We need a two-station welding positioner on a common base for robotic arc welding. The robot stands on the base and welds at one station while an operator loads the other. We sell through dealers who add their own robot, cabinet and fixtures, so it has to arrive as one unit that they set down, anchor to the floor and plug in. Plan on 120 a year, at no more than 10,000 euros each in parts and labour.

Each station turns a fixture about a horizontal axis, 700 to 950 mm above the floor. Fixtures are up to 1.9 m long and swing within a 650 mm radius. Loaded, they weigh 500 kg, with the centre of mass up to 150 mm off the axis and up to a tenth of the length off the middle. I want 74 degrees a second, and a seam 500 mm from the axis should come back within 0.3 mm. The cabinet has 4 kW for both drives. Up to 350 A of welding current comes back through the work, and there is spatter everywhere. Each loading place needs its own emergency stop and start button.

The robot weighs 250 kg and bolts down with four M16 on 300 x 330 mm, plus two 12 mm dowels 300 mm apart. It can put 3 kN m into its foot in an emergency stop. The whole thing must fit a 3.3 x 3.0 m patch and stay under 1,300 kg. Dealers unload with a fork truck whose forks are 125 x 50 mm and spread to 1,050 mm over the outside. We have cutting, folding, welding, painting and ordinary machine tools here, and regular suppliers for castings, forgings, mouldings, gears, grinding, plastics, springs and electronics.

---

**1. What the loads come to**

- Holding a station still takes 500 x 9.81 x 0.15 = 736 N m.
- If the mass acts 0.4 m from the axis, its inertia is 500 x 0.4² = 80 kg m². Reaching 1.29 rad/s in 0.5 s adds 206 N m, so a start needs about 940 N m.
- With the mass a tenth of the length off the middle, one end carries 0.6 x 4,905 = 2,940 N.
- 0.3 mm at 500 mm is about 2 arc minutes for the whole drive.

**2. Two fixed stations with the robot between them**

A turntable that swaps the stations would give one loading place. With 650 mm swings set back to back, its corners would sweep about 1.6 m from the centre. That is a 3.2 m circle before the columns and the robot have a place, and it needs a third drive. It loses on floor space and cost.

I put the stations 2,120 mm apart on an H-shaped frame, with the robot's pedestal in the middle. Two 650 mm swings leave 820 mm between them for the robot. The deck's edge is about 743 mm from each axis, so a full-size fixture clears it by some 90 mm.

**3. Hold the fixture at both ends**

A fixture hung from one driven faceplate would load its bearings with 4,905 N x 0.95 m = 4.7 kN m of tilt, and its far end would droop. A tailstock removes most of that moment for the price of a second column and one bearing. Between bracket plate and tail spindle there are 2,121 mm; the bracket's ledge takes 86 mm of that and leaves 2,035 mm.

The tail bearing is a sealed self-aligning 2212, which tilts 1.5° and needs no setting. Its static rating of about 12 kN is four times the 2,940 N at that end. The fixture's stub shaft slides in the spindle's 50 mm bore, because 2.1 m of steel warmed by 50 K grows 1.3 mm.

**4. A drive that fits under a low column top**

The column ends 110 mm above the axis, which limits the drive's diameter. A worm gear is cheaper, but its backlash and wear would use up the 2 arc minutes. I take an RV cycloidal reducer, 161:1, rated 1,000 N m and 2,500 N m peak. Its 208 mm flange needs an 8 mm relief under the column's top plate.

- Motor, 2 kW: 9.55 x 161 x 0.8 = 1,230 N m. The amplifier limits the motor to 7.76 N m, and so the station to the reducer's rated 1,000 N m: a start in 0.5 s needs 940 and about 70 more for the motor's own rotor, so it takes slightly more than 0.5 s, a fixture with more inertia must start more slowly, and the peak would take 2,500 x 1.3 / 0.8 = 4.1 kW. The dealer sets this limit from the sheet that comes with the machine.
- Speed: 2,000 / 161 x 6 = 74.5°/s.
- Brake: 13.7 x 161 = 2,200 N m, three times the holding load. That is too strong for the faceplate's joint, so a weaker one must replace it (see Weak spots).
- The reducer's own bearings carry the faceplate. The fixture is bolted stiffly to the bracket, so some tilt stays on them; it has yet to be worked out and compared with the catalogue.

**5. Keep 350 A out of the bearings**

Everything bolted to the fixture is live. Cotton-phenolic laminate parts the faceplate from the reducer and the tail bearing from its housing. The current leaves through a copper ring behind the faceplate and two 40 mm brushes: 350 A / 25.1 cm² = 14 A/cm². A lip on the faceplate and a laminate shroud leave a 1 mm gap against spatter.

The faceplate joint must be insulated and free of play. Nine M12 at 45 kN clamp it through laminate: 0.12 x 405 kN x 52.5 mm = 2,550 N m by friction. Three 16 mm pins in laminate bushes back this up.

**6. A frame that no large mill has to touch**

A cast base nearly 3 m across needs a pattern and a big machine, which 120 a year at this cost won't carry. The frame is welded from S235 sections and folded sheet, 150 mm high.

- The end beams are 320 mm wide. The tail beam is 6 mm box section. The head beam is folded from 5 mm plate so that the laser can cut its hand holes and cable holes first; it doubles as the cable duct.
- The columns stand on small pads that are faced before welding. Shims at each screw take up the rest.
- Fork pockets at 900 mm centres put the forks 1,025 mm over the outside. The openings are 150 x 86 mm.
- Twelve floor tabs take M20 anchors.

**7. The robot's pedestal**

A 250 mm square tube with 8 mm walls sees about 5 MPa at 3 kN m. It stands on a 24.5 mm pad over two box beams. One round and one diamond pin bring it back to its place after removal. If the robot's cables leave underneath, they run down its bore and out through a tube in the rear beam.

**8. Cables, buttons and sockets**

- The amplifiers sit in the dealer's cabinet. Motor, encoder and button cables end at one socket plate on the head beam; the two welding returns leave by glands in its top.
- Encoder sockets have 5 poles and button sockets 8, so a 24 V plug can't enter a 5 V socket.
- Signal leads are clipped along the outer wall, away from motor and welding cables.
- A board under a hood on each headstock backs up the encoder's turn count.
- Each loading place has its stop and start button in a box on a 10 m lead, which plugs into the headstock's cover. In the cover itself they would be within reach of full-size fixtures, which swing 375 mm further out than the end beams. The boxes come on the deck, and the dealer fixes each to the cell in sight of its station, outside the fixtures' reach and the light curtain. The lead takes 0.7 m down to the floor, 1.2 m along to the station's middle and 1 m up to the box, which leaves some 7 m for the way out.

**Making**

- *Frame, pedestal and columns:* laser, fold or saw, then weld. The columns' seats and the pedestal's faces are finished after welding; the frame's pads are faced before it and tapped after it. A column's seat is faced and bored from outside, its face square to the ground foot.
- *Faceplates, spindles, housings and adapters:* turned C45, with each part's fits cut in one chucking where they must run true; the adapter takes two, clocked true.
- *Insulators:* turned or routed from laminate stock, so no moulds.
- *Covers, guards and hoods:* DC01 sheet, 1.5 or 2 mm.
- *Bought:* motors, reducers, bearings, seals, brushes, sockets and buttons.

**Assembly and service**

1. Weld the frame, tap the pads through the beam walls, add the two fixed deck panels and paint.
2. Build each headstock: reducer and adapter from behind; shroud, insulation, faceplate and bracket from the front; then brushes and motor.
3. Build each tail cartridge on the bench and screw it into its column.
4. Bolt down the pedestal. Shim each headstock until its axis points at its tailstock, bring the tailstock within 0.2 mm, then ream and dowel.
5. Lay the cables through the hand holes, fit the sockets and close the covers.
6. Set the zeros with an 8 mm gauge pin through faceplate and reducer seat.

The motor comes out to the rear once the fixture, guard and plugs are off; its brake comes out with it. A brush starts 45 mm long and is changed at 35 mm.

**Check against the brief**

| Target | Verdict |
|---|---|
| 3.3 x 3.0 m | Met by the machine itself: 2,920 mm over the floor tabs, 2,670 mm over the end beams; full-size fixtures swing out to 3,420 mm. Missed by 120 mm if the patch must hold these too, which the buyer has to say: the stations would then come 120 mm closer, which leaves 700 mm for the robot, and the deck must be cut back for the columns' pads |
| Under 1,300 kg | Met by estimate: about 1,100 kg; weigh the first one |
| Axis 700 to 950 mm | Met: 830 mm |
| Fixture 1.9 m long, 650 mm swing | Met: 2,035 mm from ledge to tail spindle, and 743 mm to the deck's edge. The tail column's foot lies 648 mm under the axis, so at full swing the length is 2,001 mm |
| 500 kg, 150 mm off the axis | Torque met by calculation: 736 of 1,000 N m; whole station to be load-tested |
| 74°/s, 4 kW | Speed met: 74.5°/s. Power to be measured with both drives at the rated load: 2 x 1,000 x 1.3 / 0.8 = 3.3 kW at the motors' shafts leaves 0.7 kW for losses, and the torque limit keeps short peaks within it |
| 0.3 mm at 500 mm | To be tested; 1 arc minute of lost motion would be 0.15 mm |
| 350 A | Brush area suits it; heating to be tested |
| Robot's foot and 3 kN m | Pattern met, tube stress low; stiffness on the floor to be tested |
| Fork truck | Met: 1,025 mm over the forks |
| Stop and start at each place | Met, with one job for the dealer: each place has both in a box, whose 10 m lead lets him fix it beyond the fixture's reach |
| 10,000 euros | Not costed, so still open: parts and labour must be added up for 120 a year; served by folded and sawn steel, shims in place of large milling, and no moulds or patterns |

**Weak spots**

- The faceplate's friction is only 2% above the peak torque, which the fixture's weight can use up, and it depends on the laminate keeping its clamping force. Conical washers follow it as it settles, and the pins stand behind it. The torque limit leaves brake stops. The reducer's friction adds to the brake, so they can reach 2,200 / 0.8 = 2,750 N m, less what the rotor's inertia takes. That can exceed both the friction and the reducer's peak, so the brake must be weaker: about 10 N m gives 10 x 161 / 0.8 = 2,010 N m and still holds 1,610, twice the load. It isn't in the model yet. Then the joint must be tested with these stops at full load and must not shift.
- There are no hard stops; the turning limits are the controller's.
- The reducer's spigots and hole circles must be confirmed on the supplier's drawing before seats are cut.
- The frame has no levelling feet. On an uneven floor it must be packed before it is anchored, or the axes go out of line. That is more than setting down and anchoring, so the floor tabs must get levelling screws, which aren't drawn yet.
- Shimming and dowelling four columns costs assembly time.

**To be done next**

The release waits for all of these.

1. The weaker brake, then brake stops at full load: the faceplate's joint must not shift.
2. The buyer's answer on the patch. If it must hold the swinging fixtures too, the closer stations and the cut deck have to be worked out; the model below doesn't have them yet.
3. Levelling screws in the floor tabs.
4. Two sums: the tilt on the reducer's bearings, and the cost.

design.py (build123d, millimetres) builds the pieces and their assembly, and ends with product, the parts list, where each made piece names the folder of its shop programs. Its other words: bodies: what moves as one, the first standing still; joins: how the copies of a body hold; joints: a tree, each at 0 in the pose drawn; stops: copies that meet at the end of a range; couples: gears, screws, belts and cables; springs: their two ends; cables: drawn only; order: each copy with the way it comes from, and how far; show: about six seconds of the product at work; carries: the load of its use; yearly: how many are made in a year; spec: the ratings, loads, sizes and flows of such a product; drives: what moves each axis; tools: tool points with their payload; unit: two parts of one bought reducer or screw; tolerances: datums, sizes and fits that matter, by piece. Part 1 of 3:

FILE: design.py
"""Two-station welding positioner on a common robot base: frame, pedestal, two headstocks and two tailstocks."""

import math

from build123d import *


# ---------------------------------------------------------------- Sizes: general
SKIM = 0.5  # ground off the seating face of a plate
WELD_GAP = 0.1  # round a piece that is set into another and welded
SPIGOT_PLAY = 0.04  # off the shaft of a locating fit
LEAD_IN = 1
EDGE_BREAK, SHEET_BREAK = 0.5, 0.3  # on the open cut edges of plates and of folded sheets that are too large for the tumbler
MOUTH_BREAK = 0.3  # on open counterbores
SIDES = (-1, 1)
DOWEL_D, DOWEL_L = 10, 32  # pull dowel ISO 8735, in holes reamed H7
DOWEL_OVER = 0.012  # the middle of a dowel's band m6
LAMINATE_PRESS = 0.04  # on a laminate bush that is pressed into steel
SEAL_OVERSIZE = 0.2  # of a shaft seal's rubber case, DIN 3760
CAP_HEAD = {5: (8.5, 4), 6: (10, 5), 8: (13, 6), 12: (18, 10), 16: (24, 14), 20: (30, 17)}  # head and key
PITCH = {3: 0.5, 5: 0.8, 6: 1, 8: 1.25, 12: 1.75, 16: 2, 20: 2.5}
CLEAR = {3: 3.2, 5: 5.5, 6: 6.6, 8: 9, 12: 13.5, 16: 17.5, 20: 22}


def corners(x, y):
    return [(-x, -y), (x, -y), (x, y), (-x, y)]


def polar(radius, angle):
    return radius * math.cos(math.radians(angle)), radius * math.sin(math.radians(angle))


def bolt_circle(diameter, count, start=0):
    return [polar(diameter / 2, start + 360 * k / count) for k in range(count)]


# ---------------------------------------------------------------- Sizes: frame
FRAME_H = 150
SPAN = 2100  # between the end beams
END_W, END_WALL, END_R = 320, 6, 10
HEAD_WALL, FLOOR_W = 5, 160  # the head beam is folded from plate, so that the laser cuts its openings, and closed underneath by a strip
HEAD_HALF = [((END_W - HEAD_WALL) / 2, FRAME_H - HEAD_WALL / 2), ((END_W - HEAD_WALL) / 2, HEAD_WALL / 2), (FLOOR_W / 2, HEAD_WALL / 2)]
HEAD_LINE = [(-x, z) for x, z in HEAD_HALF[::-1]] + HEAD_HALF
END_X = (SPAN + END_W) / 2
FRAME_Y, BEAM_CAP_T = 1335, 6
END_Y = FRAME_Y - BEAM_CAP_T
DECK_X, DECK_Y, DECK_T = SPAN / 2 + END_W, 750, 4
LONG_W, LONG_T, LONG_R = 100, 4, 4  # box section folded from sheet and closed by a web
INNER_Y = DECK_Y - LONG_W
LONG_LINE = [(LONG_W - LONG_T, LONG_T / 2), (LONG_T / 2, LONG_T / 2), (LONG_T / 2, FRAME_H - LONG_T / 2), (LONG_W - LONG_T, FRAME_H - LONG_T / 2)]
FORK_X, FORK_Z = 450, 87
FORK_W, FORK_H, FORK_R = 150, 86, 5
SLEEVE_W, SLEEVE_H, SLEEVE_WALL, SLEEVE_R = 160, 100, 5, 10  # behind the fork openings
CROSS_X, CROSS_W, CROSS_WALL, CROSS_R = 210, 100, 5, 10  # under the pedestal
BEARER_X, BEARER_W, BEARER_H, BEARER_WALL, BEARER_R = 655, 60, 40, 6, 9  # under the deck
BAR_W, BAR_T, BAY = 50, 12, SPAN / 2 - BEARER_X - BEARER_W / 2  # flat bars under the deck's seam, one in each bay
BAR_L, BAR_XS = BAY - 2 * WELD_GAP, [side * BEARER_X + way * (BEARER_W + BAY) / 2 for side in SIDES for way in SIDES]
VENT_D = 6  # in each closed hollow
PORT_TUBE_D, PORT_TUBE_WALL = 100, 4  # through the rear beam, for the robot's cables from the pedestal's bore
GRIP_XS, GRIP_L, GRIP_DEEP, GRIP_R = (660, 940), 110, 35, 10  # in the rear beam, for the fingers under the hatch's edge
TAB_W, TAB_T, TAB_R, TAB_HOLE_IN = 90, 15, 20, 38
SIDE_TAB_L, END_TAB_L, TAB_X = 110, 90, 600

# ---------------------------------------------------------------- Sizes: deck
SEAM_X, SEAM_Y, HATCH_GAP = 240, -200, 1
TREAD_PITCH = 40
TREAD_L, TREAD_W, TREAD_H = 22, 4, 1.5
TREAD_MARGIN = 18
OUTER_ROW_X, HATCH_SCREW_Y = END_X + 110, (-120, 600)
HATCH_SCREWS = [(x, y) for x in (BEARER_X, OUTER_ROW_X) for y in HATCH_SCREW_Y]
LEAD_GLANDS = [(OUTER_ROW_X, -600), (OUTER_ROW_X, -520)]  # for the welding returns
BUTTON_GLAND = (OUTER_ROW_X, 0)
GLAND_CLEAR_D = 40
DECK_TOP = FRAME_H + DECK_T
# Each panel is (x0, y0, x1, y1) about the pedestal's axis; one sheet is split along the front seam
FRONT_PANEL = (-DECK_X, -DECK_Y, DECK_X, SEAM_Y)
REAR_PANEL = (-DECK_X, SEAM_Y, SEAM_X, DECK_Y)
HATCH_PANEL = (SEAM_X + HATCH_GAP, SEAM_Y + HATCH_GAP, DECK_X, DECK_Y)
DECK_HOLES = [(*p, CLEAR[6]) for p in HATCH_SCREWS] + [(*p, GLAND_CLEAR_D) for p in LEAD_GLANDS + [BUTTON_GLAND]]

# ---------------------------------------------------------------- Sizes: pedestal
PAD_W, PAD_L, PAD_R, PAD_T, PAD_GAP = 460, 480, 30, 25 - SKIM, 3
PAD_OPENING = (-PAD_W / 2 - PAD_GAP, -PAD_L / 2 - PAD_GAP, SEAM_X, PAD_L / 2 + PAD_GAP)  # in the deck
PLATE_W, PLATE_L, PLATE_R, PLATE_BORE = 350, 380, 20, 200
PEDESTAL_FOOT_T, PEDESTAL_TOP_T = 30 - SKIM, 25 - SKIM
PEDESTAL_BOLTS, PEDESTAL_WASHER_T = corners(150, 165), 3
PEDESTAL_PINS = [(-150, 0), (150, 0)]  # one round and one relieved, so that the pedestal always returns to its place
PIN_D, PIN_L, PIN_SHANK_L = 12, 18, 16  # their shank is a dowel's size
ROBOT_BOLTS = corners(150, 165)
ROBOT_DOWELS, ROBOT_DOWEL_D = [(-150, 0), (150, 0)], 12
TUBE_W, TUBE_WALL, TUBE_R = 250, 8, 20
PEDESTAL_Z = FRAME_H + PAD_T
TUBE_Z = PEDESTAL_Z + PEDESTAL_FOOT_T
ROBOT_Z = 755
TUBE_H = ROBOT_Z - PEDESTAL_TOP_T - TUBE_Z

# ---------------------------------------------------------------- Sizes: columns
STATION_Y, AXIS_Z = 1060, 830
COLUMN_W, COLUMN_D, COLUMN_T, COLUMN_R = 200, 460, 6, 8
FOOT_L, FOOT_R, FOOT_T = 550, 15, 20 - SKIM
FOOT_BOLT_X, FOOT_BOLT_Y, FOOT_WASHER_T = 130, 250, 3  # each screw's thread is tapped through pad and beam wall as one, 16.5 long or more
FOOT_BOLTS = corners(FOOT_BOLT_X, FOOT_BOLT_Y)
FOOT_DOWEL_X, FOOT_DOWEL_Y = 138, 210  # far enough from the column's wall for an angle drill
FOOT_DOWELS = [(side * FOOT_DOWEL_X, side * FOOT_DOWEL_Y) for side in SIDES]
COLUMN_Z, COLUMN_TOP, CAP_T = 182, 940, 12
FOOT_Z = COLUMN_Z - FOOT_T
CAP_Z = COLUMN_TOP - CAP_T
SHELL_H = CAP_Z - COLUMN_Z
SHIM_W, SHIM_L, SHIM_T = 40, 48, 1  # one at each screw, picked from 0.1 to 2 to set each column's height and tilt
COLUMN_PAD_W, COLUMN_PAD_L, COLUMN_PAD_T = 300, 90, FOOT_Z - SHIM_T - FRAME_H
COLUMN_PAD_OUT = 24  # from the screws to the pad's outer edge
PAD_BOLTS, PAD_DOWEL = [(side * FOOT_BOLT_X, 0) for side in SIDES], (FOOT_DOWEL_X, FOOT_DOWEL_Y - FOOT_BOLT_Y)
BACK_W = 220  # the strip that closes the folded shell
BACK_OPEN_Z = 620  # above this the headstock's back is open
RIB_Z = 560
CABLE_WINDOW = (130, 260, 30)  # in foot plate and rib
COVER_W, COVER_H, COVER_T, COVER_R, COVER_Z = 140, 250, 2, 8, 783
COVER_SCREWS = corners(60, 115)
ACCESS_WINDOW = (100, 210, 15)
EYES = [(-68, 168), (68, -168)]
COVER_FACE = Plane((0, -COLUMN_D / 2, COVER_Z - COLUMN_Z), x_dir=(1, 0, 0), z_dir=(0, -1, 0))
REAR_COVER_FACE = Plane(Rot(0, 0, 180) * COVER_FACE.location)  # a headstock has a cover on each side
BOX_SOCKET_AT, SOCKET_NUT_T = (0, -35), 5  # for the loading place's button box, in the cover on that side
EYE_THREAD_L = 20.5  # eyebolt DIN 580 M12

# ---------------------------------------------------------------- Sizes: tailstock, in depth from the column's inner face
BOSS_D, BOSS_H, BOSS_SPIGOT_D, BOSS_L = 166, 8, 158, 22
HOUSING_FLANGE_D, HOUSING_FLANGE_T, HOUSING_D, HOUSING_L = 160, 14, 132, 57
HOUSING_AT, HOUSING_SPIGOT_D = -BOSS_H - HOUSING_FLANGE_T, HOUSING_D - 0.1
HOUSING_BOLTS, HOUSING_CBORE = bolt_circle(145, 6, 30), (11, 6.5)
FRONT_SEAL = (70, 100, 10)  # DIN 3760
SHOULDER_D, HOUSING_SHOULDER = 96, 13
BEARING_BORE, BEARING_D, BEARING_W = 60, 110, 28  # self-aligning ball bearing 2212-2RS, ISO 15: it tilts 1.5 degrees
LINER_D, LINER_LIP_D, LINER_LIP = 120, 98, 3  # two laminate cups keep the welding current off the bearing
LINER_L = LINER_LIP + BEARING_W / 2 - 0.1
LINER_AT = HOUSING_AT + HOUSING_SHOULDER
BEARING_AT = LINER_AT + LINER_LIP
LINER_END = BEARING_AT + BEARING_W + LINER_LIP
CLIP_PLAY, GROOVE_PLAY = 0.1, 0.15
HOUSING_CLIP, SPINDLE_CLIP = (122.6, 112.6, 2.5), (68.6, 57, 2)  # outside, bore, thickness: snap ring SB 120 and circlip DIN 471 60 x 2
SPINDLE_AT, SPINDLE_L, SPINDLE_BORE = HOUSING_AT - 4, 66, 50  # it stands proud, so that a live fixture never touches the housing
SPINDLE_HEAD_L, JOURNAL_D = BEARING_AT - SPINDLE_AT, BEARING_BORE + 0.02  # m5
HOUSING_GROOVE_AT, SPINDLE_GROOVE_AT = LINER_END + CLIP_PLAY - HOUSING_AT, SPINDLE_HEAD_L + BEARING_W + CLIP_PLAY
HOUSING_GROOVE = (HOUSING_CLIP[0], HOUSING_GROOVE_AT, HOUSING_GROOVE_AT + HOUSING_CLIP[2] + GROOVE_PLAY)  # diameter, from, to
SPINDLE_GROOVE = (SPINDLE_CLIP[1], SPINDLE_GROOVE_AT, SPINDLE_GROOVE_AT + SPINDLE_CLIP[2] + GROOVE_PLAY)

# ---------------------------------------------------------------- Sizes: headstock, in depth from the column's inner face
BRACKET_W, BRACKET_UP, BRACKET_DOWN, BRACKET_T, BRACKET_R, BRACKET_HOLE = 210, 192, 185, 24, 20, 150
LEDGE_L, LEDGE_T, LEDGE_Y = 86, 19, 150  # the fixture frame's face lies LEDGE_Y from the axis
LEDGE_HOLES = [(-35, 41), (35, 41)]  # their M12x55 take a frame's plate of 20, with washer and full nut
LEDGE_DOWELS = [(-62, 61), (62, 61)]
GUSSET_L, GUSSET_H, GUSSET_TOE, GUSSET_T, GUSSET_X = 76, 22, 4, 12, 88
FACEPLATE_D, FACEPLATE_T, FACEPLATE_AT = 360, 35, -49
POCKET_D, POCKET_DEEP = 160, 4  # for the hub cap's flange
FACEPLATE_WEB, FACEPLATE_RECESS, FACEPLATE_BORE = 12, 182, 50
FACEPLATE_FLOOR, LIP_D = 28, 348  # the spatter lip stands round the collector ring
WEB_AT = FACEPLATE_AT + POCKET_DEEP
FACEPLATE_BOLTS = bolt_circle(270, 12)
BRACKET_BOLTS = [(x, y) for x, y in FACEPLATE_BOLTS if abs(x) < BRACKET_W / 2]
BRACKET_DOWELS = [(0, -102), (0, 102)]
BRACKET_CBORE = (20, 12.5)
ZERO_HOLE, ZERO_D = (118, 0), 8  # a gauge pin through faceplate and reducer seat finds the axis's zero
RING_D, RING_BORE, RING_T = 344, 216, 5  # collector ring of the welding return
RING_AT = FACEPLATE_AT + FACEPLATE_FLOOR
RING_SCREWS, RING_THREAD_L, RING_SINK_D = bolt_circle(236, 6, 15), 10, 11.2
DISC_D, DISC_T, PILOT_D, PILOT_BORE, PILOT_IN, PILOT_OUT = 150, 3, 60, 30, 4, 8  # insulation
PILOT_L = PILOT_IN + DISC_T + PILOT_OUT
INSULATOR_D, INSULATOR_T = 142, 2  # under the clamp ring
COLLAR_D, COLLAR_BORE, COLLAR_L = 16, 12.5, FACEPLATE_WEB + INSULATOR_T - 0.5
CLAMP_D, CLAMP_BORE, CLAMP_T = 136, 72, 6  # spreads 9 x 45 kN to 47 MPa on the laminate: 2550 N m by friction at 0.12
CLAMP_AT = WEB_AT - INSULATOR_T - CLAMP_T
WASHER_D, WASHER_T = 29, 3  # conical washers, drawn flat as tightened, follow the laminate as it settles
DRIVE_PIN_D, DRIVE_PIN_L, DRIVE_PIN_IN, BUSH_D = 16, 26, 12, 22  # alone they take 2500 N m at 90 MPa in their bushes
DRIVE_PIN_PLAY = 0.2  # takes up the scatter between the reducer's pin holes and the faceplate's; the screws' friction carries the torque, without backlash
HUB_CAP_H, HUB_CAP_WALL = 27, 2.5  # over the screws, which are on the frame's side of the insulation
OUTPUT_AT = WEB_AT + FACEPLATE_WEB + DISC_T
OUTPUT_D, OUTPUT_CIRCLE, OUTPUT_THREAD_L = 134, 105, 22
OUTPUT_BOLTS = [polar(OUTPUT_CIRCLE / 2, 90 + 120 * lot + 33 * k) for lot in range(3) for k in (-1, 0, 1)]
OUTPUT_PINS = bolt_circle(OUTPUT_CIRCLE, 3, 30)
RATIO = 161  # reducer RV-100N
REDUCER_L, REDUCER_D, REDUCER_FLANGE_D, REDUCER_FLANGE_AT, REDUCER_FLANGE_T = 80, 176, 208, 40, 20
REDUCER_BOLTS = bolt_circle(192, 16, 11.25)  # spigots, pin holes and bolt circles follow the drawing of the unit bought
MAIN_BEARING_AT, MAIN_BEARING = (14, 60), (124, 148, 14)
REDUCER_RING_AT, REDUCER_GROOVE_D = 72, REDUCER_D - 4
SEAT_W, SEAT_T, SEAT_DOWN, SEAT_UP = 260, 19, AXIS_Z - BACK_OPEN_Z, CAP_Z - AXIS_Z
SEAT_FACE_D, SEAT_FACE_Z = REDUCER_FLANGE_D + 1, SEAT_T - 1  # the reducer's flange bears in this recess
RELIEF_W, RELIEF_DEEP = 80, 8  # under the head top, for the reducer's flange and the key of its top screws
SEAT_AT = OUTPUT_AT + REDUCER_FLANGE_AT - SEAT_FACE_Z
SHROUD_T, SHROUD_SCREWS = 5, bolt_circle(194, 4, 45)  # closes the ring's track, 1 from the faceplate's lip
ADAPTER_AT = OUTPUT_AT + REDUCER_FLANGE_AT + REDUCER_FLANGE_T
ADAPTER_L, ADAPTER_ROOM = 36, 21
INPUT_SEAL = (40, 55, 7)
CORD = 2.5  # O-rings
MOTOR_RING_D, MOTOR_RING_DEEP = 116.6, 2
PORT_ANGLES, PORT_Z, PORT_R, PORT_D = (157.5, 270), 28, 82, 5  # grease fill, and the drain at the lowest point, between the brushes
PORT_PITCH, PORT_THREAD_L, PORT_DEPTH = 1, 12, REDUCER_FLANGE_D / 2 - PORT_R + 3
MOTOR_AT = ADAPTER_AT + ADAPTER_L
MOTOR_W, MOTOR_CORNER_D, MOTOR_FLANGE_T = 130, 165, 12  # 130 servo frame
MOTOR_PILOT_D, MOTOR_PILOT_L, MOTOR_BOLTS = 110, 6, bolt_circle(145, 4, 45)
MOTOR_THREAD_L, MOTOR_HOLE_L = 10, 12  # blind and flat-bottomed, so that they stay out of the grease room
ADAPTER_PILOT_AT = ADAPTER_L - MOTOR_PILOT_L - 0.5
STATOR_L, BRAKE_L, ENCODER_L, ENCODER_D = 118, 31, 28, 84
SHAFT_D, SHAFT_L, KEY = 22, 55, (8, 7, 40)  # the motor's own key, of section DIN 6885 A
KEY_AT, KEY_DEEP, DRAW_THREAD_L, DRAW_SEAL_T = -32, 4, 19, 1
ROTOR_D, ROTOR_FROM, ROTOR_TO, MOTOR_JOURNAL_D = 70, 28, 98, 25
POWER_SOCKET_AT, POWER_SOCKET_Y, ENCODER_SOCKET_Y = 74, -95, 64
POWER_THREAD, ENCODER_THREAD = 32, 16
ENCODER_SOCKET_AT = STATOR_L + BRAKE_L + ENCODER_L / 2
POWER_PLUG_L, ENCODER_PLUG_UP, ENCODER_PLUG_OUT = 60, 16, 30
GEAR_HUB_L, PINION_D, PINION_L = 55, 24, 12
GEAR_AT = MOTOR_AT - SHAFT_L - 20
GEAR_FLOOR = MOTOR_AT - SHAFT_L - GEAR_AT
TRACK_R, CONTACT_D, CONTACT_L, CONTACT_BOSS = 150, 40, 45, (20, 6)  # two brushes share 350 A at 14 A/cm2
CONTACTS = [polar(TRACK_R, 270 + side * 25) for side in SIDES]
CONTACT_AT = RING_AT + RING_T
HOLDER_D, HOLDER_L, HOLDER_BORE, HOLDER_ROOM, HOLDER_FLANGE_D, HOLDER_FLANGE_T, HOLDER_HOLE = 56, 83, 40.2, 77, 84, 10, 14
HOLDER_BOLTS = bolt_circle(70, 3, 90)
SEAT_HOLDER_BOLTS = [(u + x, v + y) for u, v in CONTACTS for x, y in HOLDER_BOLTS]
SPRING_D, SPRING_WIRE, SPRING_COILS, SPRING_FREE = 26, 2, 11, 82
SPRING_AT = CONTACT_AT + CONTACT_L
SPRING_L = SEAT_AT + HOLDER_ROOM - SPRING_AT
CONTACT_LIFT = 4  # the spring presses with 45 N (36 kPa) when new, and with 34 N when the brush is worn by 10
HOLDER_STOP = SPRING_AT + CONTACT_LIFT - SEAT_AT
TERMINAL, TERMINAL_D, TERMINAL_H, TERMINAL_STUD_L, TERMINAL_THREAD_L = (0, -172), 40, 40, 14, 16  # joins the braids to the return cable
NUT_T, M12_WASHER_T = 10.8, 2.5
LUG, BRAID_LUG, BRAID_TURN = (58, 18, 4), (50, 14, 3), 70  # length from the hole, barrel, palm
TERMINAL_TOP = SEAT_AT + SEAT_T + TERMINAL_H
LUG_AT = TERMINAL_TOP + len(CONTACTS) * BRAID_LUG[2]

# ---------------------------------------------------------------- Sizes: guards, board and sockets
SHEET_T = 1.5
GUARD_H, GUARD_Z, GUARD_R = 328, 774, 2  # over the motor's tail
GUARD_FACE = Plane((COLUMN_W / 2, 0, GUARD_Z - COLUMN_Z), x_dir=(0, 1, 0), z_dir=(1, 0, 0))
GUARD_DEEP, GUARD_TOP, GUARD_SLOPE, GUARD_EDGE = 45, 46, 34, 142
GUARD_FOOT = GUARD_TOP + GUARD_DEEP / math.tan(math.radians(GUARD_SLOPE))
GUARD_SCREWS = [(x, y) for x in (-130, 130) for y in (-135, 0, 135)]
LOUVRE_L, LOUVRE_W, LOUVRE_H, LOUVRE_PITCH, LOUVRE_COUNT = 64, 12, 5, 26, 11
HOOD_L, HOOD_HALF, HOOD_H, HOOD_EDGE, HOOD_R, HOOD_X = 130, 110, 70, 136, 4, 16
HOOD_SCREWS = [(x, y) for x in (-126, 126) for y in (-45, 45)]
GASKET_T, GASKET_OVER, GASKET_WINDOW = 2.5, 2, (204, 112, 8)
HOOD_WASHER_D, HOOD_WASHER_T = 12, 1.6  # the hood seats on these, with the foam squeezed by 36%
BOARD_W, BOARD_L, BOARD_T, BOARD_R = 90, 100, 1.6, 3
BOARD_HOLES = corners(40, 45)
BOARD_PLUGS, BOARD_PLUG_H = [(-18, 38), (18, 38)], 10
CELL_L, CELL_ROWS = 52, (-8, -28)  # holders Keystone 2460 for AA cells
CELL_PEGS, CELL_PEG_D = [(side * 23.25, y - side * 6) for y in CELL_ROWS for side in SIDES], 2.65
SPACER_H, SPACER_THREAD_L = 10, 8
TOP_HOOD_SCREWS = [(HOOD_X + y, x) for x, y in HOOD_SCREWS]
TOP_SPACERS = [(HOOD_X + x, y) for x, y in BOARD_HOLES]
CAP_HOLES = [(HOOD_X + x, 88) for x, _ in BOARD_PLUGS]  # for the encoder cable's glands
CABLE_HOLE_D = 50  # in the head beam, and behind each tail spindle for the fixture's air line
CABLE_HOLES = [(-30, 0), (40, 0), CAP_HOLES[1]]  # under a headstock: welding return, motor, encoder and buttons
DUCT_YS = [side * y for side in SIDES for y in (560, STATION_Y)]  # hand holes in the head beam's outer wall
DUCT_L, DUCT_H, DUCT_R, DUCT_LAP, DUCT_SCREW_Z = 220, 84, 20, 18, 52
DUCT_SCREWS = corners(DUCT_L / 2 + 8, DUCT_SCREW_Z)
SIGNAL_LANE_Z, CLIP_BOSS = 25, 10  # the signal leads are clipped along the outer wall, clear of motor and welding cables
LANE_CLIPS = [(side * y, SIGNAL_LANE_Z - FRAME_H / 2) for side in SIDES for y in (310, 810)]
SOCKET_WINDOW_L, SOCKET_PLATE_T = 380, 5
POWER_SOCKETS, SIGNAL_SOCKETS = (-155, 155), (-100, -50, 0, 50, 100)
BUTTON_SOCKETS, ENCODER_SOCKETS = SIGNAL_SOCKETS[::2], SIGNAL_SOCKETS[1::2]  # of 8 and 5 poles, so that no 24 V plug enters a 5 V encoder's socket
SOCKET_SCREWS = [(x, side * DUCT_SCREW_Z) for x in (-SOCKET_WINDOW_L / 2 - 8, 0, SOCKET_WINDOW_L / 2 + 8) for side in SIDES]
SOCKET_IN, EARTH_Y = 16, 250
BIG_THREAD, SMALL_THREAD, GLAND_PITCH, GLAND_IN = 25, 16, 1.5, 7  # M25x1.5 and M16x1.5, EN 60423
BOX_W, BOX_L, BOX_H, BOX_AT, BOX_TURN = 80, 180, 32, (1112, 50), 12
STOP_AT, START_AT, ZEROING_AT = (0, -60), (0, 30), [(0, 10), (0, 60)]
STATION_BOXES_AT = [(-700, -450), (-700, 300)]  # on the deck for the journey; the dealer fixes them to the cell
POWER_CABLE, SIGNAL_CABLE, WELD_CABLE = 14, 7, 16
BRAID = 10  # over its sleeve, which insulates the slack loop from the earthed column, the motor's plug and the encoder lead
LOOSE_LUGS = [((905, -500), 55), ((780, -350), 15)]  # place and heading of the welding returns' free ends

# ---------------------------------------------------------------- Sizes: holes in the end beams
BEAM_BOLTS = [(x, side * STATION_Y + y) for side in SIDES for x, y in FOOT_BOLTS]
BEAM_DOWELS = [(x, side * STATION_Y + y) for side in SIDES for x, y in FOOT_DOWELS]
BEAM_WINDOWS = sorted([(y, DUCT_L) for y in DUCT_YS] + [(0, SOCKET_WINDOW_L)])  # place and length
BEAM_SIDE_THREADS = SOCKET_SCREWS + [(y + u, v) for y in DUCT_YS for u, v in DUCT_SCREWS]
BEAM_CABLE_HOLES = [(x, side * STATION_Y + y) for side in SIDES for x, y in CABLE_HOLES]
BEAM_TOP_THREADS = [(x - END_X, y, size) for places, size in ((HATCH_SCREWS[2:], 6), (LEAD_GLANDS, BIG_THREAD), ([BUTTON_GLAND], SMALL_THREAD)) for x, y in places]
BEAM_SIDE = Plane((END_W / 2, 0, FRAME_H / 2), x_dir=(0, 1, 0), z_dir=(1, 0, 0))


def hat(edge, foot, top, height):
    """Mid-line of a top-hat section of sheet that stands on y = 0."""
    half = [(top, height + SHEET_T / 2), (foot, SHEET_T / 2), (edge, SHEET_T / 2)]
    return [(-x, y) for x, y in half[::-1]] + half


def shell_line(toward):
    """Mid-line of a column's folded shell, whose inner face looks toward +x or -x."""
    x, y = toward * (COLUMN_W - COLUMN_T) / 2, (COLUMN_D - COLUMN_T) / 2
    return [(-x, BACK_W / 2), (-x, y), (x, y), (x, -y), (-x, -y), (-x, -BACK_W / 2)]


GUARD_LINE = hat(GUARD_EDGE, GUARD_FOOT, GUARD_TOP, GUARD_DEEP)
HOOD_LINE = hat(HOOD_EDGE, HOOD_HALF, HOOD_HALF, HOOD_H)
ON_BASE = (Align.CENTER, Align.CENTER, Align.MIN)
HANGING = (Align.CENTER, Align.CENTER, Align.MAX)


# ---------------------------------------------------------------- Shared features
def sheet_face(line, radius, thickness, side):
    """Corners and radii of one face of a folded sheet: side 1 lies left of the mid-line."""
    points = [Vector(p) for p in line]
    ways = [(b - a).normalized() for a, b in zip(points, points[1:])]
    pairs = list(zip(ways[:1] + ways, ways + ways[-1:]))
    mitres = [Vector(0, 0, side).cross(u + v) * (thickness / 2 / (1 + u.dot(v))) for u, v in pairs]
    radii = [radius if u.cross(v).Z * side > 0 else radius + thickness for u, v in pairs[1:-1]]
    return [p + m for p, m in zip(points, mitres)], radii


def folded(line, radius, thickness):
    """Section of a sheet that is folded along its mid-line, with that inside radius."""
    (left, left_radii), (right, right_radii) = (sheet_face(line, radius, thickness, side) for side in (1, -1))
    with BuildSketch() as section:
        with BuildLine():
            FilletPolyline(*left, radius=left_radii)
            FilletPolyline(*right, radius=right_radii)
            Line(left[0], right[0])
            Line(left[-1], right[-1])
        make_face()
    return section.sketch


def box_section(width, height, wall, radius):
    with BuildSketch() as section:
        RectangleRounded(width, height, radius)
        RectangleRounded(width - 2 * wall, height - 2 * wall, radius - wall, mode=Mode.SUBTRACT)
    return section.sketch


def half_section(*steps):
    """Half the section of a turned piece, in the XZ plane, from corners (diameter, z) or (diameter, z, chamfer)."""
    points = [Vector(d / 2, z) for d, z, *_ in steps]
    outline = []
    for k, (point, step) in enumerate(zip(points, steps)):
        neighbours = points[k - 1], points[(k + 1) % len(points)]
        outline += [point + (n - point).normalized() * step[2] for n in neighbours] if len(step) > 2 else [point]
    with BuildSketch(Plane.XZ) as section:
        with BuildLine():
            Polyline(*outline, close=True)
        make_face()
    return section.sketch


def pilot_depth(size, depth):
    return depth + 3 * PITCH[size]


def blind_thread(size, depth, floor=None, pitch=None):
    """The room of a blind tapped hole from z = 0 down: thread, pilot and the drill's point."""
    core, floor = size - (pitch or PITCH[size]), floor or pilot_depth(size, depth)
    with BuildPart() as room:
        revolve(half_section((0, 0), (size, 0), (size, -depth), (core, -depth), (core, -floor), (0, -floor - 0.3 * core)), Axis.Z)
    return room.part


def counterbore(diameter, depth):
    """Its room from z = 0 up, with the mouth's edge broken."""
    with BuildPart() as room:
        revolve(half_section((0, 0), (diameter + 2 * MOUTH_BREAK, 0), (diameter, MOUTH_BREAK), (diameter, depth), (0, depth)), Axis.Z)
    return room.part


def holes(points, diameter):
    """Through holes along z in the piece that is being built."""
    with Locations(*points):
        Hole(diameter / 2)


def cut_edges(plate):
    """The edges round both faces of a plate that lies flat."""
    levels = plate.edges().group_by(Axis.Z)
    return levels[0] + levels[-1]


# ---------------------------------------------------------------- Frame
def end_beam(section):
    with BuildPart() as beam:
        with BuildSketch(Plane.XZ):
            add(section)
        extrude(amount=END_Y, both=True)
        chamfer(beam.faces().filter_by(Plane.XZ).edges(), SHEET_BREAK)
        with Locations(*[(x, y, FRAME_H) for x, y in BEAM_BOLTS]):
            Hole(16 / 2, 2 * END_WALL)
        with Locations(*[(x, y, FRAME_H) for x, y in BEAM_DOWELS]):
            Hole(DOWEL_D / 2, 2 * END_WALL)
    return beam.part


def tail_section():
    return Pos(0, FRAME_H / 2) * box_section(END_W, FRAME_H, END_WALL, END_R)


def head_section():
    return folded(HEAD_LINE, END_R - HEAD_WALL, HEAD_WALL)


def make_tail_beam():
    with BuildPart() as beam:
        add(end_beam(tail_section()))
        with Locations((0, 0, 0)):
            Hole(VENT_D / 2, 2 * END_WALL)
    return beam.part


def make_head_beam():
    """The end beam under the headstocks is also the cable duct."""
    with BuildPart() as beam:
        add(end_beam(head_section()))
        with BuildSketch(Plane.XY.offset(FRAME_H)):
            with Locations(*BEAM_CABLE_HOLES):
                Circle(CABLE_HOLE_D / 2)
            for x, y, size in BEAM_TOP_THREADS:
                with Locations((x, y)):
                    Circle(size / 2)
        extrude(amount=-HEAD_WALL, mode=Mode.SUBTRACT)
        with BuildSketch(BEAM_SIDE):
            for y, length in BEAM_WINDOWS:
                with Locations((y, 0)):
                    RectangleRounded(length, DUCT_H, DUCT_R)
            with Locations(*BEAM_SIDE_THREADS):
                Circle(5 / 2)
            with Locations(*LANE_CLIPS):
                Circle(CLEAR[5] / 2)
            with Locations((EARTH_Y, 0)):
                Circle(6 / 2)
        extrude(amount=-HEAD_WALL, mode=Mode.SUBTRACT)
    return beam.part


def make_beam_floor():
    with BuildPart() as strip:
        Box(FLOOR_W - 2 * WELD_GAP, 2 * END_Y, HEAD_WALL, align=ON_BASE)
    return strip.part


def make_beam_cap():
    with BuildPart() as cap:
        with BuildSketch():
            RectangleRounded(END_W - 4, FRAME_H - 4, END_R - 2)
        extrude(amount=BEAM_CAP_T)
        chamfer(cap.edges().group_by(Axis.Z)[-1], EDGE_BREAK)
    return cap.part


def make_long_beam():
    """Its outer face is y = 0."""
    with BuildPart() as beam:
        with BuildSketch(Plane.YZ):
            add(folded(LONG_LINE, LONG_R, LONG_T))
        extrude(amount=SPAN / 2, both=True)
        with BuildSketch(Plane.XZ):
            with Locations((-FORK_X, FORK_Z), (FORK_X, FORK_Z)):
                RectangleRounded(FORK_W, FORK_H, FORK_R)
        extrude(amount=-LONG_T, mode=Mode.SUBTRACT)
        chamfer(beam.faces().sort_by(Axis.Y)[0].inner_wires().edges(), SHEET_BREAK)
    return beam.part


def make_rear_beam():
    with BuildPart() as beam:
        add(make_long_beam())
        with BuildSketch(Plane.XZ):
            with Locations((0, FRAME_H / 2)):
                Circle(PORT_TUBE_D / 2 + WELD_GAP)
        extrude(amount=-LONG_T, mode=Mode.SUBTRACT)
        for face in (Plane.XZ.shift_origin((0, 0, FRAME_H)), Plane.XY.offset(FRAME_H)):
            with BuildSketch(face):
                with Locations(*[(-x, 0) for x in GRIP_XS]):
                    RectangleRounded(GRIP_L, 2 * GRIP_DEEP, GRIP_R)
            extrude(amount=-LONG_T - LONG_R, mode=Mode.SUBTRACT)
        # The finger notches' edges are broken on the outer wall, the top and the bend between them
        wall, top = beam.faces().sort_by(Axis.Y)[0], beam.faces().sort_by(Axis.Z)[-1]
        bend = beam.faces().filter_by(lambda face: face.radius and math.isclose(face.radius, LONG_R + LONG_T)).group_by(Axis.Z)[-1]
        skin = (bend + [wall, top]).edges()
        chamfer([edge for x in GRIP_XS for edge in skin.filter_by_position(Axis.X, -x - GRIP_L / 2 - 1, -x + GRIP_L / 2 + 1)], SHEET_BREAK)
    return beam.part


def make_port_tube():
    with BuildPart() as tube:
        Cylinder(PORT_TUBE_D / 2, LONG_W, align=ON_BASE)
        holes([(0, 0)], PORT_TUBE_D - 2 * PORT_TUBE_WALL)
    return tube.part


def make_long_web():
    with BuildPart() as web:
        with BuildSketch():
            Rectangle(SPAN, FRAME_H, align=(Align.CENTER, Align.MIN))
            with Locations((-FORK_X, FORK_Z), (FORK_X, FORK_Z)):
                RectangleRounded(SLEEVE_W + 2 * WELD_GAP, SLEEVE_H + 2 * WELD_GAP, SLEEVE_R + WELD_GAP, mode=Mode.SUBTRACT)
            with Locations((-CROSS_X, FRAME_H / 2), (CROSS_X, FRAME_H / 2)):
                Circle(VENT_D / 2, mode=Mode.SUBTRACT)
            with Locations((0, FRAME_H / 2)):
                Circle(PORT_TUBE_D / 2 + WELD_GAP, mode=Mode.SUBTRACT)
        extrude(amount=LONG_T)
    return web.part


def make_fork_sleeve():
    with BuildPart() as sleeve:
        with BuildSketch(Plane.XZ):
            add(box_section(SLEEVE_W, SLEEVE_H, SLEEVE_WALL, SLEEVE_R))
        extrude(amount=DECK_Y - LONG_T, both=True)
    return sleeve.part


def make_pedestal_beam():
    with BuildPart() as beam:
        with BuildSketch(Plane.XZ):
            add(box_section(CROSS_W, FRAME_H, CROSS_WALL, CROSS_R))
        extrude(amount=INNER_Y, both=True)
    return beam.part


def make_deck_bearer():
    with BuildPart() as bearer:
        with BuildSketch(Plane.XZ):
            add(box_section(BEARER_W, BEARER_H, BEARER_WALL, BEARER_R))
        extrude(amount=INNER_Y, both=True)
        with Locations(*[(0, y, BEARER_H / 2) for y in HATCH_SCREW_Y]):
            Hole(6 / 2, 2 * BEARER_WALL)
    return bearer.part


def make_seam_bar():
    with BuildPart() as bar:
        Box(BAR_L, BAR_W, BAR_T)
    return bar.part


def floor_tab(length):
    """Takes an M20 anchor; its root is y = 0."""
    with BuildPart() as tab:
        with BuildSketch() as outline:
            Rectangle(TAB_W, length, align=(Align.CENTER, Align.MIN))
            fillet(outline.vertices().group_by(Axis.Y)[-1], TAB_R)
        extrude(amount=TAB_T)
        holes([(0, length - TAB_HOLE_IN)], CLEAR[20])
    return tab.part


def make_side_tab():
    return floor_tab(SIDE_TAB_L)


def make_end_tab():
    return floor_tab(END_TAB_L)


def make_column_pad():
    """The origin lies midway between its two threads."""
    with BuildPart() as pad:
        with BuildSketch():
            with Locations((0, COLUMN_PAD_OUT - COLUMN_PAD_L / 2)):
                RectangleRounded(COLUMN_PAD_W, COLUMN_PAD_L, 8)
        extrude(amount=COLUMN_PAD_T)
        holes(PAD_BOLTS, 16)
        holes([PAD_DOWEL], DOWEL_D)
    return pad.part


def make_column_shim():
    """Slides in round its slackened screw."""
    with BuildPart() as shim:
        with BuildSketch():
            RectangleRounded(SHIM_W, SHIM_L, 4)
            with Locations((0, -SHIM_L / 2)):
                SlotCenterToCenter(SHIM_L, CLEAR[16], rotation=90, mode=Mode.SUBTRACT)
        extrude(amount=SHIM_T)
    return shim.part


def make_pedestal_pad():
    with BuildPart() as pad:
        with BuildSketch():
            RectangleRounded(PAD_W, PAD_L, PAD_R)
            Circle(PLATE_BORE / 2, mode=Mode.SUBTRACT)
        extrude(amount=PAD_T)
        chamfer(cut_edges(pad), EDGE_BREAK)
        holes(PEDESTAL_BOLTS, 20)
        holes(PEDESTAL_PINS, DOWEL_D)
    return pad.part


def make_duct_cover():
    with BuildPart() as cover:
        with BuildSketch():
            RectangleRounded(DUCT_L + 2 * DUCT_LAP, DUCT_H + 2 * DUCT_LAP, COVER_R)
        extrude(amount=COVER_T)
        holes(DUCT_SCREWS, CLEAR[5])
    return cover.part


def make_socket_plate():
    with BuildPart() as plate:
        with BuildSketch():
            RectangleRounded(SOCKET_WINDOW_L + 2 * DUCT_LAP, DUCT_H + 2 * DUCT_LAP, COVER_R)
        extrude(amount=SOCKET_PLATE_T)
        chamfer(plate.edges().group_by(Axis.Z)[-1], EDGE_BREAK)
        holes([(x, 0) for x in POWER_SOCKETS], BIG_THREAD)
        holes([(x, 0) for x in SIGNAL_SOCKETS], SMALL_THREAD)
        holes(SOCKET_SCREWS, CLEAR[5])
    return plate.part


# ---------------------------------------------------------------- Deck
def within(box, x, y, margin=0):
    return box[0] + margin <= x <= box[2] - margin and box[1] + margin <= y <= box[3] - margin


def tread(panel):
    """Place and angle of each rib of a panel's tread."""
    columns, rows = int(DECK_X / TREAD_PITCH), int(DECK_Y / TREAD_PITCH)
    grid = [((i + 0.5) * TREAD_PITCH, (j + 0.5) * TREAD_PITCH, 45 if (i + j) % 2 else -45) for j in range(-rows, rows) for i in range(-columns, columns)]
    return [(x, y, angle) for x, y, angle in grid
            if within(panel, x, y, TREAD_MARGIN) and not within(PAD_OPENING, x, y, -TREAD_MARGIN)
            and all(math.dist((x, y), (u, v)) > d / 2 + TREAD_MARGIN for u, v, d in DECK_HOLES)]


def deck_outline(panel):
    with BuildSketch() as outline:
        for (x0, y0, x1, y1), mode in ((panel, Mode.ADD), (PAD_OPENING, Mode.SUBTRACT)):
            with Locations((x0, y0)):
                Rectangle(x1 - x0, y1 - y0, align=Align.MIN, mode=mode)
    return outline.sketch


def free_edge(edge):
    """Not on the seam where the two fixed panels are welded together."""
    return edge.center().X > 0 or not math.isclose(edge.center().Y, SEAM_Y)


def deck_panel(panel):
    with BuildPart() as plate:
        extrude(deck_outline(panel), DECK_T)
        chamfer(cut_edges(plate).filter_by(free_edge), EDGE_BREAK)
        for x, y, d in DECK_HOLES:
            if within(panel, x, y):
                holes([(x, y)], d)
    with BuildPart() as rib:
        with BuildSketch():
            Rectangle(TREAD_L + 2 * TREAD_H, TREAD_W + 2 * TREAD_H)
        extrude(amount=TREAD_H, taper=45)
    # The pattern of ribs is stitched into both faces of the plate
    root, *skin = rib.faces().sort_by(Axis.Z)
    bottom, *faces, top = plate.faces().sort_by(Axis.Z)
    for face, z in ((bottom, 0), (top, DECK_T)):
        places = [Location((x, y, z), angle) for x, y, angle in tread(panel)]
        faces.append(Face(face.outer_wire(), [*face.inner_wires(), *(root.outer_wire().moved(p) for p in places)]))
        faces += [side.moved(p) for p in places for side in skin]
    return Part([Solid(Shell(faces))])


def make_front_deck():
    return deck_panel(FRONT_PANEL)


def make_rear_deck():
    return deck_panel(REAR_PANEL)


def make_deck_hatch():
    return deck_panel(HATCH_PANEL)


# ---------------------------------------------------------------- Pedestal
def pedestal_plate(thickness):
    with BuildPart() as plate:
        with BuildSketch():
            RectangleRounded(PLATE_W, PLATE_L, PLATE_R)
            Circle(PLATE_BORE / 2, mode=Mode.SUBTRACT)
        extrude(amount=thickness)
        chamfer(cut_edges(plate), EDGE_BREAK)
    return plate.part


def make_pedestal_foot():
    with BuildPart() as foot:
        add(pedestal_plate(PEDESTAL_FOOT_T))
        holes(PEDESTAL_BOLTS, CLEAR[20])
        holes(PEDESTAL_PINS, PIN_D)
    return foot.part


def make_pedestal_tube():
    with BuildPart() as tube:
        extrude(box_section(TUBE_W, TUBE_W, TUBE_WALL, TUBE_R), TUBE_H)
    return tube.part


def make_pedestal_top():
    with BuildPart() as top:
        add(pedestal_plate(PEDESTAL_TOP_T))
        for points, size in ((ROBOT_BOLTS, 16), (ROBOT_DOWELS, ROBOT_DOWEL_D)):
            with Locations(*[(x, y, PEDESTAL_TOP_T) for x, y in points]):
                CounterSinkHole(size / 2, size / 2 + EDGE_BREAK, counter_sink_angle=90)
    return top.part


# ---------------------------------------------------------------- Columns
def make_foot_plate():
    with BuildPart() as plate:
        with BuildSketch():
            RectangleRounded(END_W, FOOT_L, FOOT_R)
            RectangleRounded(*CABLE_WINDOW, mode=Mode.SUBTRACT)
        extrude(amount=FOOT_T)
        chamfer(cut_edges(plate), EDGE_BREAK)
        holes(FOOT_BOLTS, CLEAR[16])
        holes(FOOT_DOWELS, DOWEL_D)
    return plate.part


def column_shell(toward, *cover_faces):
    with BuildPart() as shell:
        extrude(folded(shell_line(toward), COLUMN_R, COLUMN_T), SHELL_H, dir=(0, 0, 1))
        with BuildSketch(*cover_faces):
            RectangleRounded(*ACCESS_WINDOW)
            with Locations(*COVER_SCREWS):
                Circle(5 / 2)
        extrude(amount=-COLUMN_T, mode=Mode.SUBTRACT)
    return shell.part


def make_tail_column():
    with BuildPart() as column:
        add(column_shell(1, COVER_FACE))
        with BuildSketch(Plane.YZ.offset(COLUMN_W / 2)):
            with Locations((0, AXIS_Z - COLUMN_Z)):
                Circle(BOSS_SPIGOT_D / 2 + WELD_GAP)
        extrude(amount=-COLUMN_T, mode=Mode.SUBTRACT)
    return column.part


def seat_outline(gap=0):
    """The reducer seat about the station's axis, with the tongue that closes the top's relief; with a gap, its notch in the column."""
    with BuildSketch() as outline:
        with Locations((0, -SEAT_DOWN - gap)):
            Rectangle(SEAT_W + 2 * gap, SEAT_DOWN + SEAT_UP + 2 * gap, align=(Align.CENTER, Align.MIN))
        fillet(outline.vertices().group_by(Axis.Y)[0], 30 + gap)
        with Locations((0, SEAT_UP)):
            Rectangle(RELIEF_W - 2 * WELD_GAP, RELIEF_DEEP - WELD_GAP, align=(Align.CENTER, Align.MIN))
    return outline.sketch


def make_head_column():
    with BuildPart() as column:
        add(column_shell(-1, COVER_FACE, REAR_COVER_FACE))
        with BuildSketch(Plane.YZ.offset(-COLUMN_W / 2)):
            with Locations((0, AXIS_Z - COLUMN_Z)):
                add(seat_outline(WELD_GAP))
        extrude(amount=COLUMN_T, mode=Mode.SUBTRACT)
        with BuildSketch(GUARD_FACE):
            with Locations(*GUARD_SCREWS):
                Circle(5 / 2)
        extrude(amount=-COLUMN_T, mode=Mode.SUBTRACT)
    return column.part


def column_back(height):
    with BuildPart() as back:
        Box(BACK_W - 2 * WELD_GAP, height, COLUMN_T, align=(Align.CENTER, Align.MIN, Align.MIN))
    return back.part


def make_tail_back():
    with BuildPart() as back:
        add(column_back(SHELL_H))
        holes([(0, AXIS_Z - COLUMN_Z)], CABLE_HOLE_D)
    return back.part


def make_head_back():
    return column_back(BACK_OPEN_Z - COLUMN_Z)


def make_column_rib():
    with BuildPart() as rib:
        with BuildSketch() as outline:
            Rectangle(COLUMN_W - 2 * (COLUMN_T + WELD_GAP), COLUMN_D - 2 * (COLUMN_T + WELD_GAP))
            chamfer(outline.vertices(), 15)
            RectangleRounded(*CABLE_WINDOW, mode=Mode.SUBTRACT)
        extrude(amount=COLUMN_T)
    return rib.part


def make_tail_top():
    with BuildPart() as top:
        with BuildSketch():
            RectangleRounded(COLUMN_W, COLUMN_D, COLUMN_R + COLUMN_T)
        extrude(amount=CAP_T)
        chamfer(top.edges().group_by(Axis.Z)[-1], EDGE_BREAK)
        holes(EYES, 12)
    return top.part


def make_head_top():
    with BuildPart() as top:
        add(make_tail_top())
        holes(TOP_HOOD_SCREWS, 5)
        holes(CAP_HOLES, SMALL_THREAD)
        with Locations(*[(x, y, CAP_T) for x, y in TOP_SPACERS]):
            add(blind_thread(3, SPACER_THREAD_L), mode=Mode.SUBTRACT)
        Box(COLUMN_W, RELIEF_W, RELIEF_DEEP, align=ON_BASE, mode=Mode.SUBTRACT)
    return top.part


def make_access_cover():
    with BuildPart() as cover:
        with BuildSketch():
            RectangleRounded(COVER_W, COVER_H, COVER_R)
        extrude(amount=COVER_T)
        holes(COVER_SCREWS, CLEAR[5])
    return cover.part


def make_button_cover():
    """Takes the socket for the loading place's button box."""
    with BuildPart() as cover:
        add(make_access_cover())
        holes([BOX_SOCKET_AT], SMALL_THREAD + 0.5)
    return cover.part


# ---------------------------------------------------------------- Tailstock
def make_tail_seat():
    with BuildPart() as seat:
        revolve(half_section((HOUSING_D, 0, LEAD_IN), (BOSS_D, 0, EDGE_BREAK), (BOSS_D, BOSS_H), (BOSS_SPIGOT_D, BOSS_H),
                             (BOSS_SPIGOT_D, BOSS_L, LEAD_IN), (HOUSING_D, BOSS_L)), Axis.Z)
        holes(HOUSING_BOLTS, 6)
    return seat.part


def make_tail_housing():
    """The bearing sits in its liners between the shoulder and a circlip."""
    (groove, start, end), (_, seal_d, seal_w), body = HOUSING_GROOVE, FRONT_SEAL, HOUSING_SPIGOT_D
    with BuildPart() as housing:
        revolve(half_section((seal_d, 0, 0.5), (HOUSING_FLANGE_D, 0, 0.5), (HOUSING_FLANGE_D, HOUSING_FLANGE_T, 0.5), (body, HOUSING_FLANGE_T),
                             (body, HOUSING_L, LEAD_IN), (LINER_D, HOUSING_L, LEAD_IN), (LINER_D, end), (groove, end), (groove, start), (LINER_D, start),
                             (LINER_D, HOUSING_SHOULDER), (SHOULDER_D, HOUSING_SHOULDER), (SHOULDER_D, seal_w), (seal_d, seal_w)), Axis.Z)
        holes(HOUSING_BOLTS, CLEAR[6])
        with Locations(*HOUSING_BOLTS):
            add(counterbore(*HOUSING_CBORE), mode=Mode.SUBTRACT)
    return housing.part


def make_insulating_liner():
    """The outside of its lip is z = 0."""
    outside = LINER_D + LAMINATE_PRESS
    with BuildPart() as liner:
        revolve(half_section((LINER_LIP_D, 0), (outside, 0, LEAD_IN), (outside, LINER_L, 0.5), (BEARING_D, LINER_L, 0.5), (BEARING_D, LINER_LIP), (LINER_LIP_D, LINER_LIP)), Axis.Z)
    return liner.part


def make_tail_spindle():
    """Hollow, for the fixture's air line; the fixture's stub shaft floats in its greased bore of 50 H7."""
    (groove, start, end), head = SPINDLE_GROOVE, FRONT_SEAL[0]
    with BuildPart() as spindle:
        revolve(half_section((SPINDLE_BORE, 0, 1.5), (head, 0, 1.5), (head, SPINDLE_HEAD_L, 0.5), (JOURNAL_D, SPINDLE_HEAD_L), (JOURNAL_D, start), (groove, start),
                             (groove, end), (JOURNAL_D, end), (JOURNAL_D, SPINDLE_L, LEAD_IN), (SPINDLE_BORE, SPINDLE_L, 0.5)), Axis.Z)
    return spindle.part

# ---------------------------------------------------------------- Headstock
def make_reducer_seat():
    """Its outer face is z = 0."""
    with BuildPart() as seat:
        extrude(seat_outline(), SEAT_T)
        chamfer(seat.edges().group_by(Axis.Z)[0], EDGE_BREAK)
        with Locations((0, 0, SEAT_T)):
            Cylinder(SEAT_FACE_D / 2, SEAT_T - SEAT_FACE_Z, align=HANGING, mode=Mode.SUBTRACT)
        with Locations((0, 0, SEAT_FACE_Z)):
            CounterSinkHole(REDUCER_D / 2, REDUCER_D / 2 + LEAD_IN, counter_sink_angle=90)
        with Locations(*[(x, y, SEAT_T) for x, y in CONTACTS]):
            CounterSinkHole(HOLDER_D / 2, HOLDER_D / 2 + LEAD_IN, counter_sink_angle=90)
        holes(REDUCER_BOLTS, 8)
        holes(SEAT_HOLDER_BOLTS + SHROUD_SCREWS, 5)
        holes([TERMINAL], 12)
        holes([ZERO_HOLE], ZERO_D)
    return seat.part


def make_track_shroud():
    """Keeps spatter and fingers out from behind the faceplate; its back is z = 0."""
    with BuildPart() as shroud:
        Cylinder(FACEPLATE_D / 2, SHROUD_T, align=ON_BASE)
        holes([(0, 0)], REDUCER_D + 2)
        holes([(x, -y) for x, y in CONTACTS], CONTACT_D + 2)
        holes([ZERO_HOLE], ZERO_D + 2)
        with Locations(*[(x, y, SHROUD_T) for x, y in SHROUD_SCREWS]):
            CounterSinkHole(CLEAR[5] / 2, RING_SINK_D / 2, counter_sink_angle=90)
    return shroud.part


def make_motor_adapter():
    """Closes the reducer's grease room and centres the motor on it."""
    (shaft, seal_d, seal_w), pilot, groove = INPUT_SEAL, ADAPTER_PILOT_AT, ADAPTER_L - MOTOR_RING_DEEP
    with BuildPart() as adapter:
        revolve(half_section((REDUCER_D, 0, LEAD_IN), (REDUCER_FLANGE_D, 0, 0.5), (REDUCER_FLANGE_D, ADAPTER_L, 0.5), (MOTOR_RING_D, ADAPTER_L),
                             (MOTOR_RING_D, groove), (MOTOR_PILOT_D, groove, 0.5), (MOTOR_PILOT_D, pilot), (seal_d, pilot, 0.5), (seal_d, pilot - seal_w),
                             (shaft + 6, pilot - seal_w), (shaft + 6, ADAPTER_ROOM), (REDUCER_D, ADAPTER_ROOM)), Axis.Z)
        holes(REDUCER_BOLTS, CLEAR[8])
        with Locations(*[(x, y, ADAPTER_L) for x, y in MOTOR_BOLTS]):
            Cylinder(8 / 2, MOTOR_THREAD_L, align=HANGING, mode=Mode.SUBTRACT)
            Cylinder((8 - PITCH[8]) / 2, MOTOR_HOLE_L, align=HANGING, mode=Mode.SUBTRACT)
        for angle in PORT_ANGLES:
            with Locations(port(angle)):
                add(blind_thread(8, PORT_THREAD_L, PORT_DEPTH, PORT_PITCH), mode=Mode.SUBTRACT)
            with Locations((*polar(PORT_R, angle), ADAPTER_ROOM)):
                Cylinder(PORT_D / 2, PORT_Z - ADAPTER_ROOM, align=ON_BASE, mode=Mode.SUBTRACT)
    return adapter.part


def port(angle):
    """Mouth of a grease port in the adapter's rim."""
    return Plane((*polar(REDUCER_FLANGE_D / 2, angle), PORT_Z), x_dir=(0, 0, 1), z_dir=polar(1, angle)).location


def make_insulating_disc():
    with BuildPart() as disc:
        Cylinder(DISC_D / 2, DISC_T, align=ON_BASE)
        holes([(0, 0)], PILOT_D + 0.2)
        holes(OUTPUT_BOLTS, COLLAR_BORE)
        holes(OUTPUT_PINS, DRIVE_PIN_D + 0.5)
    return disc.part


def make_insulating_washer():
    with BuildPart() as ring:
        Cylinder(INSULATOR_D / 2, INSULATOR_T, align=ON_BASE)
        holes([(0, 0)], PILOT_D)
        holes(OUTPUT_BOLTS, COLLAR_D)
    return ring.part


def make_clamp_ring():
    with BuildPart() as ring:
        Cylinder(CLAMP_D / 2, CLAMP_T, align=ON_BASE)
        holes([(0, 0)], CLAMP_BORE)
        holes(OUTPUT_BOLTS, CLEAR[12])
    return ring.part


def make_insulating_pilot():
    """Centres the faceplate on the reducer's output."""
    outside = PILOT_D - SPIGOT_PLAY
    with BuildPart() as pilot:
        revolve(half_section((PILOT_BORE, 0), (outside, 0, 0.5), (outside, PILOT_L, 0.5), (PILOT_BORE, PILOT_L)), Axis.Z)
    return pilot.part


def make_insulating_collar():
    """Sleeves a faceplate screw."""
    with BuildPart() as collar:
        revolve(half_section((COLLAR_BORE, 0), (COLLAR_D - 0.2, 0), (COLLAR_D - 0.2, COLLAR_L, 0.5), (COLLAR_BORE, COLLAR_L)), Axis.Z)
    return collar.part


def make_insulating_bush():
    """Takes a drive pin in the faceplate's web."""
    outside, bore, length = BUSH_D + LAMINATE_PRESS, DRIVE_PIN_D + DRIVE_PIN_PLAY, FACEPLATE_WEB - 0.2
    with BuildPart() as bush:
        revolve(half_section((bore, 0), (outside, 0), (outside, length, 0.5), (bore, length, 0.5)), Axis.Z)
    return bush.part


def make_hub_cap():
    """Its flange is shut in between faceplate and bracket; its open end is z = 0."""
    outside, flange = BRACKET_HOLE - 0.6, POCKET_DEEP - 0.1
    inside, floor = outside - 2 * HUB_CAP_WALL, HUB_CAP_H - HUB_CAP_WALL
    with BuildPart() as cap:
        revolve(half_section((inside, 0, 0.5), (POCKET_D - 0.4, 0, 0.5), (POCKET_D - 0.4, flange), (outside, flange), (outside, HUB_CAP_H, LEAD_IN),
                             (0, HUB_CAP_H), (0, floor), (inside, floor)), Axis.Z)
    return cap.part


def make_faceplate():
    """Its working face is z = 0; the reducer's nose lies in the recess behind it."""
    web = POCKET_DEEP + FACEPLATE_WEB
    shoulder = web - PILOT_OUT - 0.3
    with BuildPart() as plate:
        revolve(half_section((FACEPLATE_BORE, POCKET_DEEP, 0.5), (POCKET_D, POCKET_DEEP), (POCKET_D, 0, 0.5), (FACEPLATE_D, 0, 1.5), (FACEPLATE_D, FACEPLATE_T, 1),
                             (LIP_D, FACEPLATE_T, 0.5), (LIP_D, FACEPLATE_FLOOR), (FACEPLATE_RECESS, FACEPLATE_FLOOR, 1), (FACEPLATE_RECESS, web),
                             (PILOT_D, web, LEAD_IN), (PILOT_D, shoulder), (FACEPLATE_BORE, shoulder)), Axis.Z)
        holes(OUTPUT_BOLTS, COLLAR_D)
        holes(OUTPUT_PINS, BUSH_D)
        holes(FACEPLATE_BOLTS, 12)
        holes(BRACKET_DOWELS, DOWEL_D)
        holes([ZERO_HOLE], ZERO_D)
        with Locations(*[(x, y, FACEPLATE_FLOOR) for x, y in RING_SCREWS]):
            add(blind_thread(5, RING_THREAD_L), mode=Mode.SUBTRACT)
    return plate.part


def make_collector_ring():
    with BuildPart() as ring:
        with BuildSketch():
            Circle(RING_D / 2)
            Circle(RING_BORE / 2, mode=Mode.SUBTRACT)
        extrude(amount=RING_T)
        holes([ZERO_HOLE], ZERO_D + 2)
        with Locations(*[(x, y, RING_T) for x, y in RING_SCREWS]):
            CounterSinkHole(CLEAR[5] / 2, RING_SINK_D / 2, counter_sink_angle=90)
    return ring.part
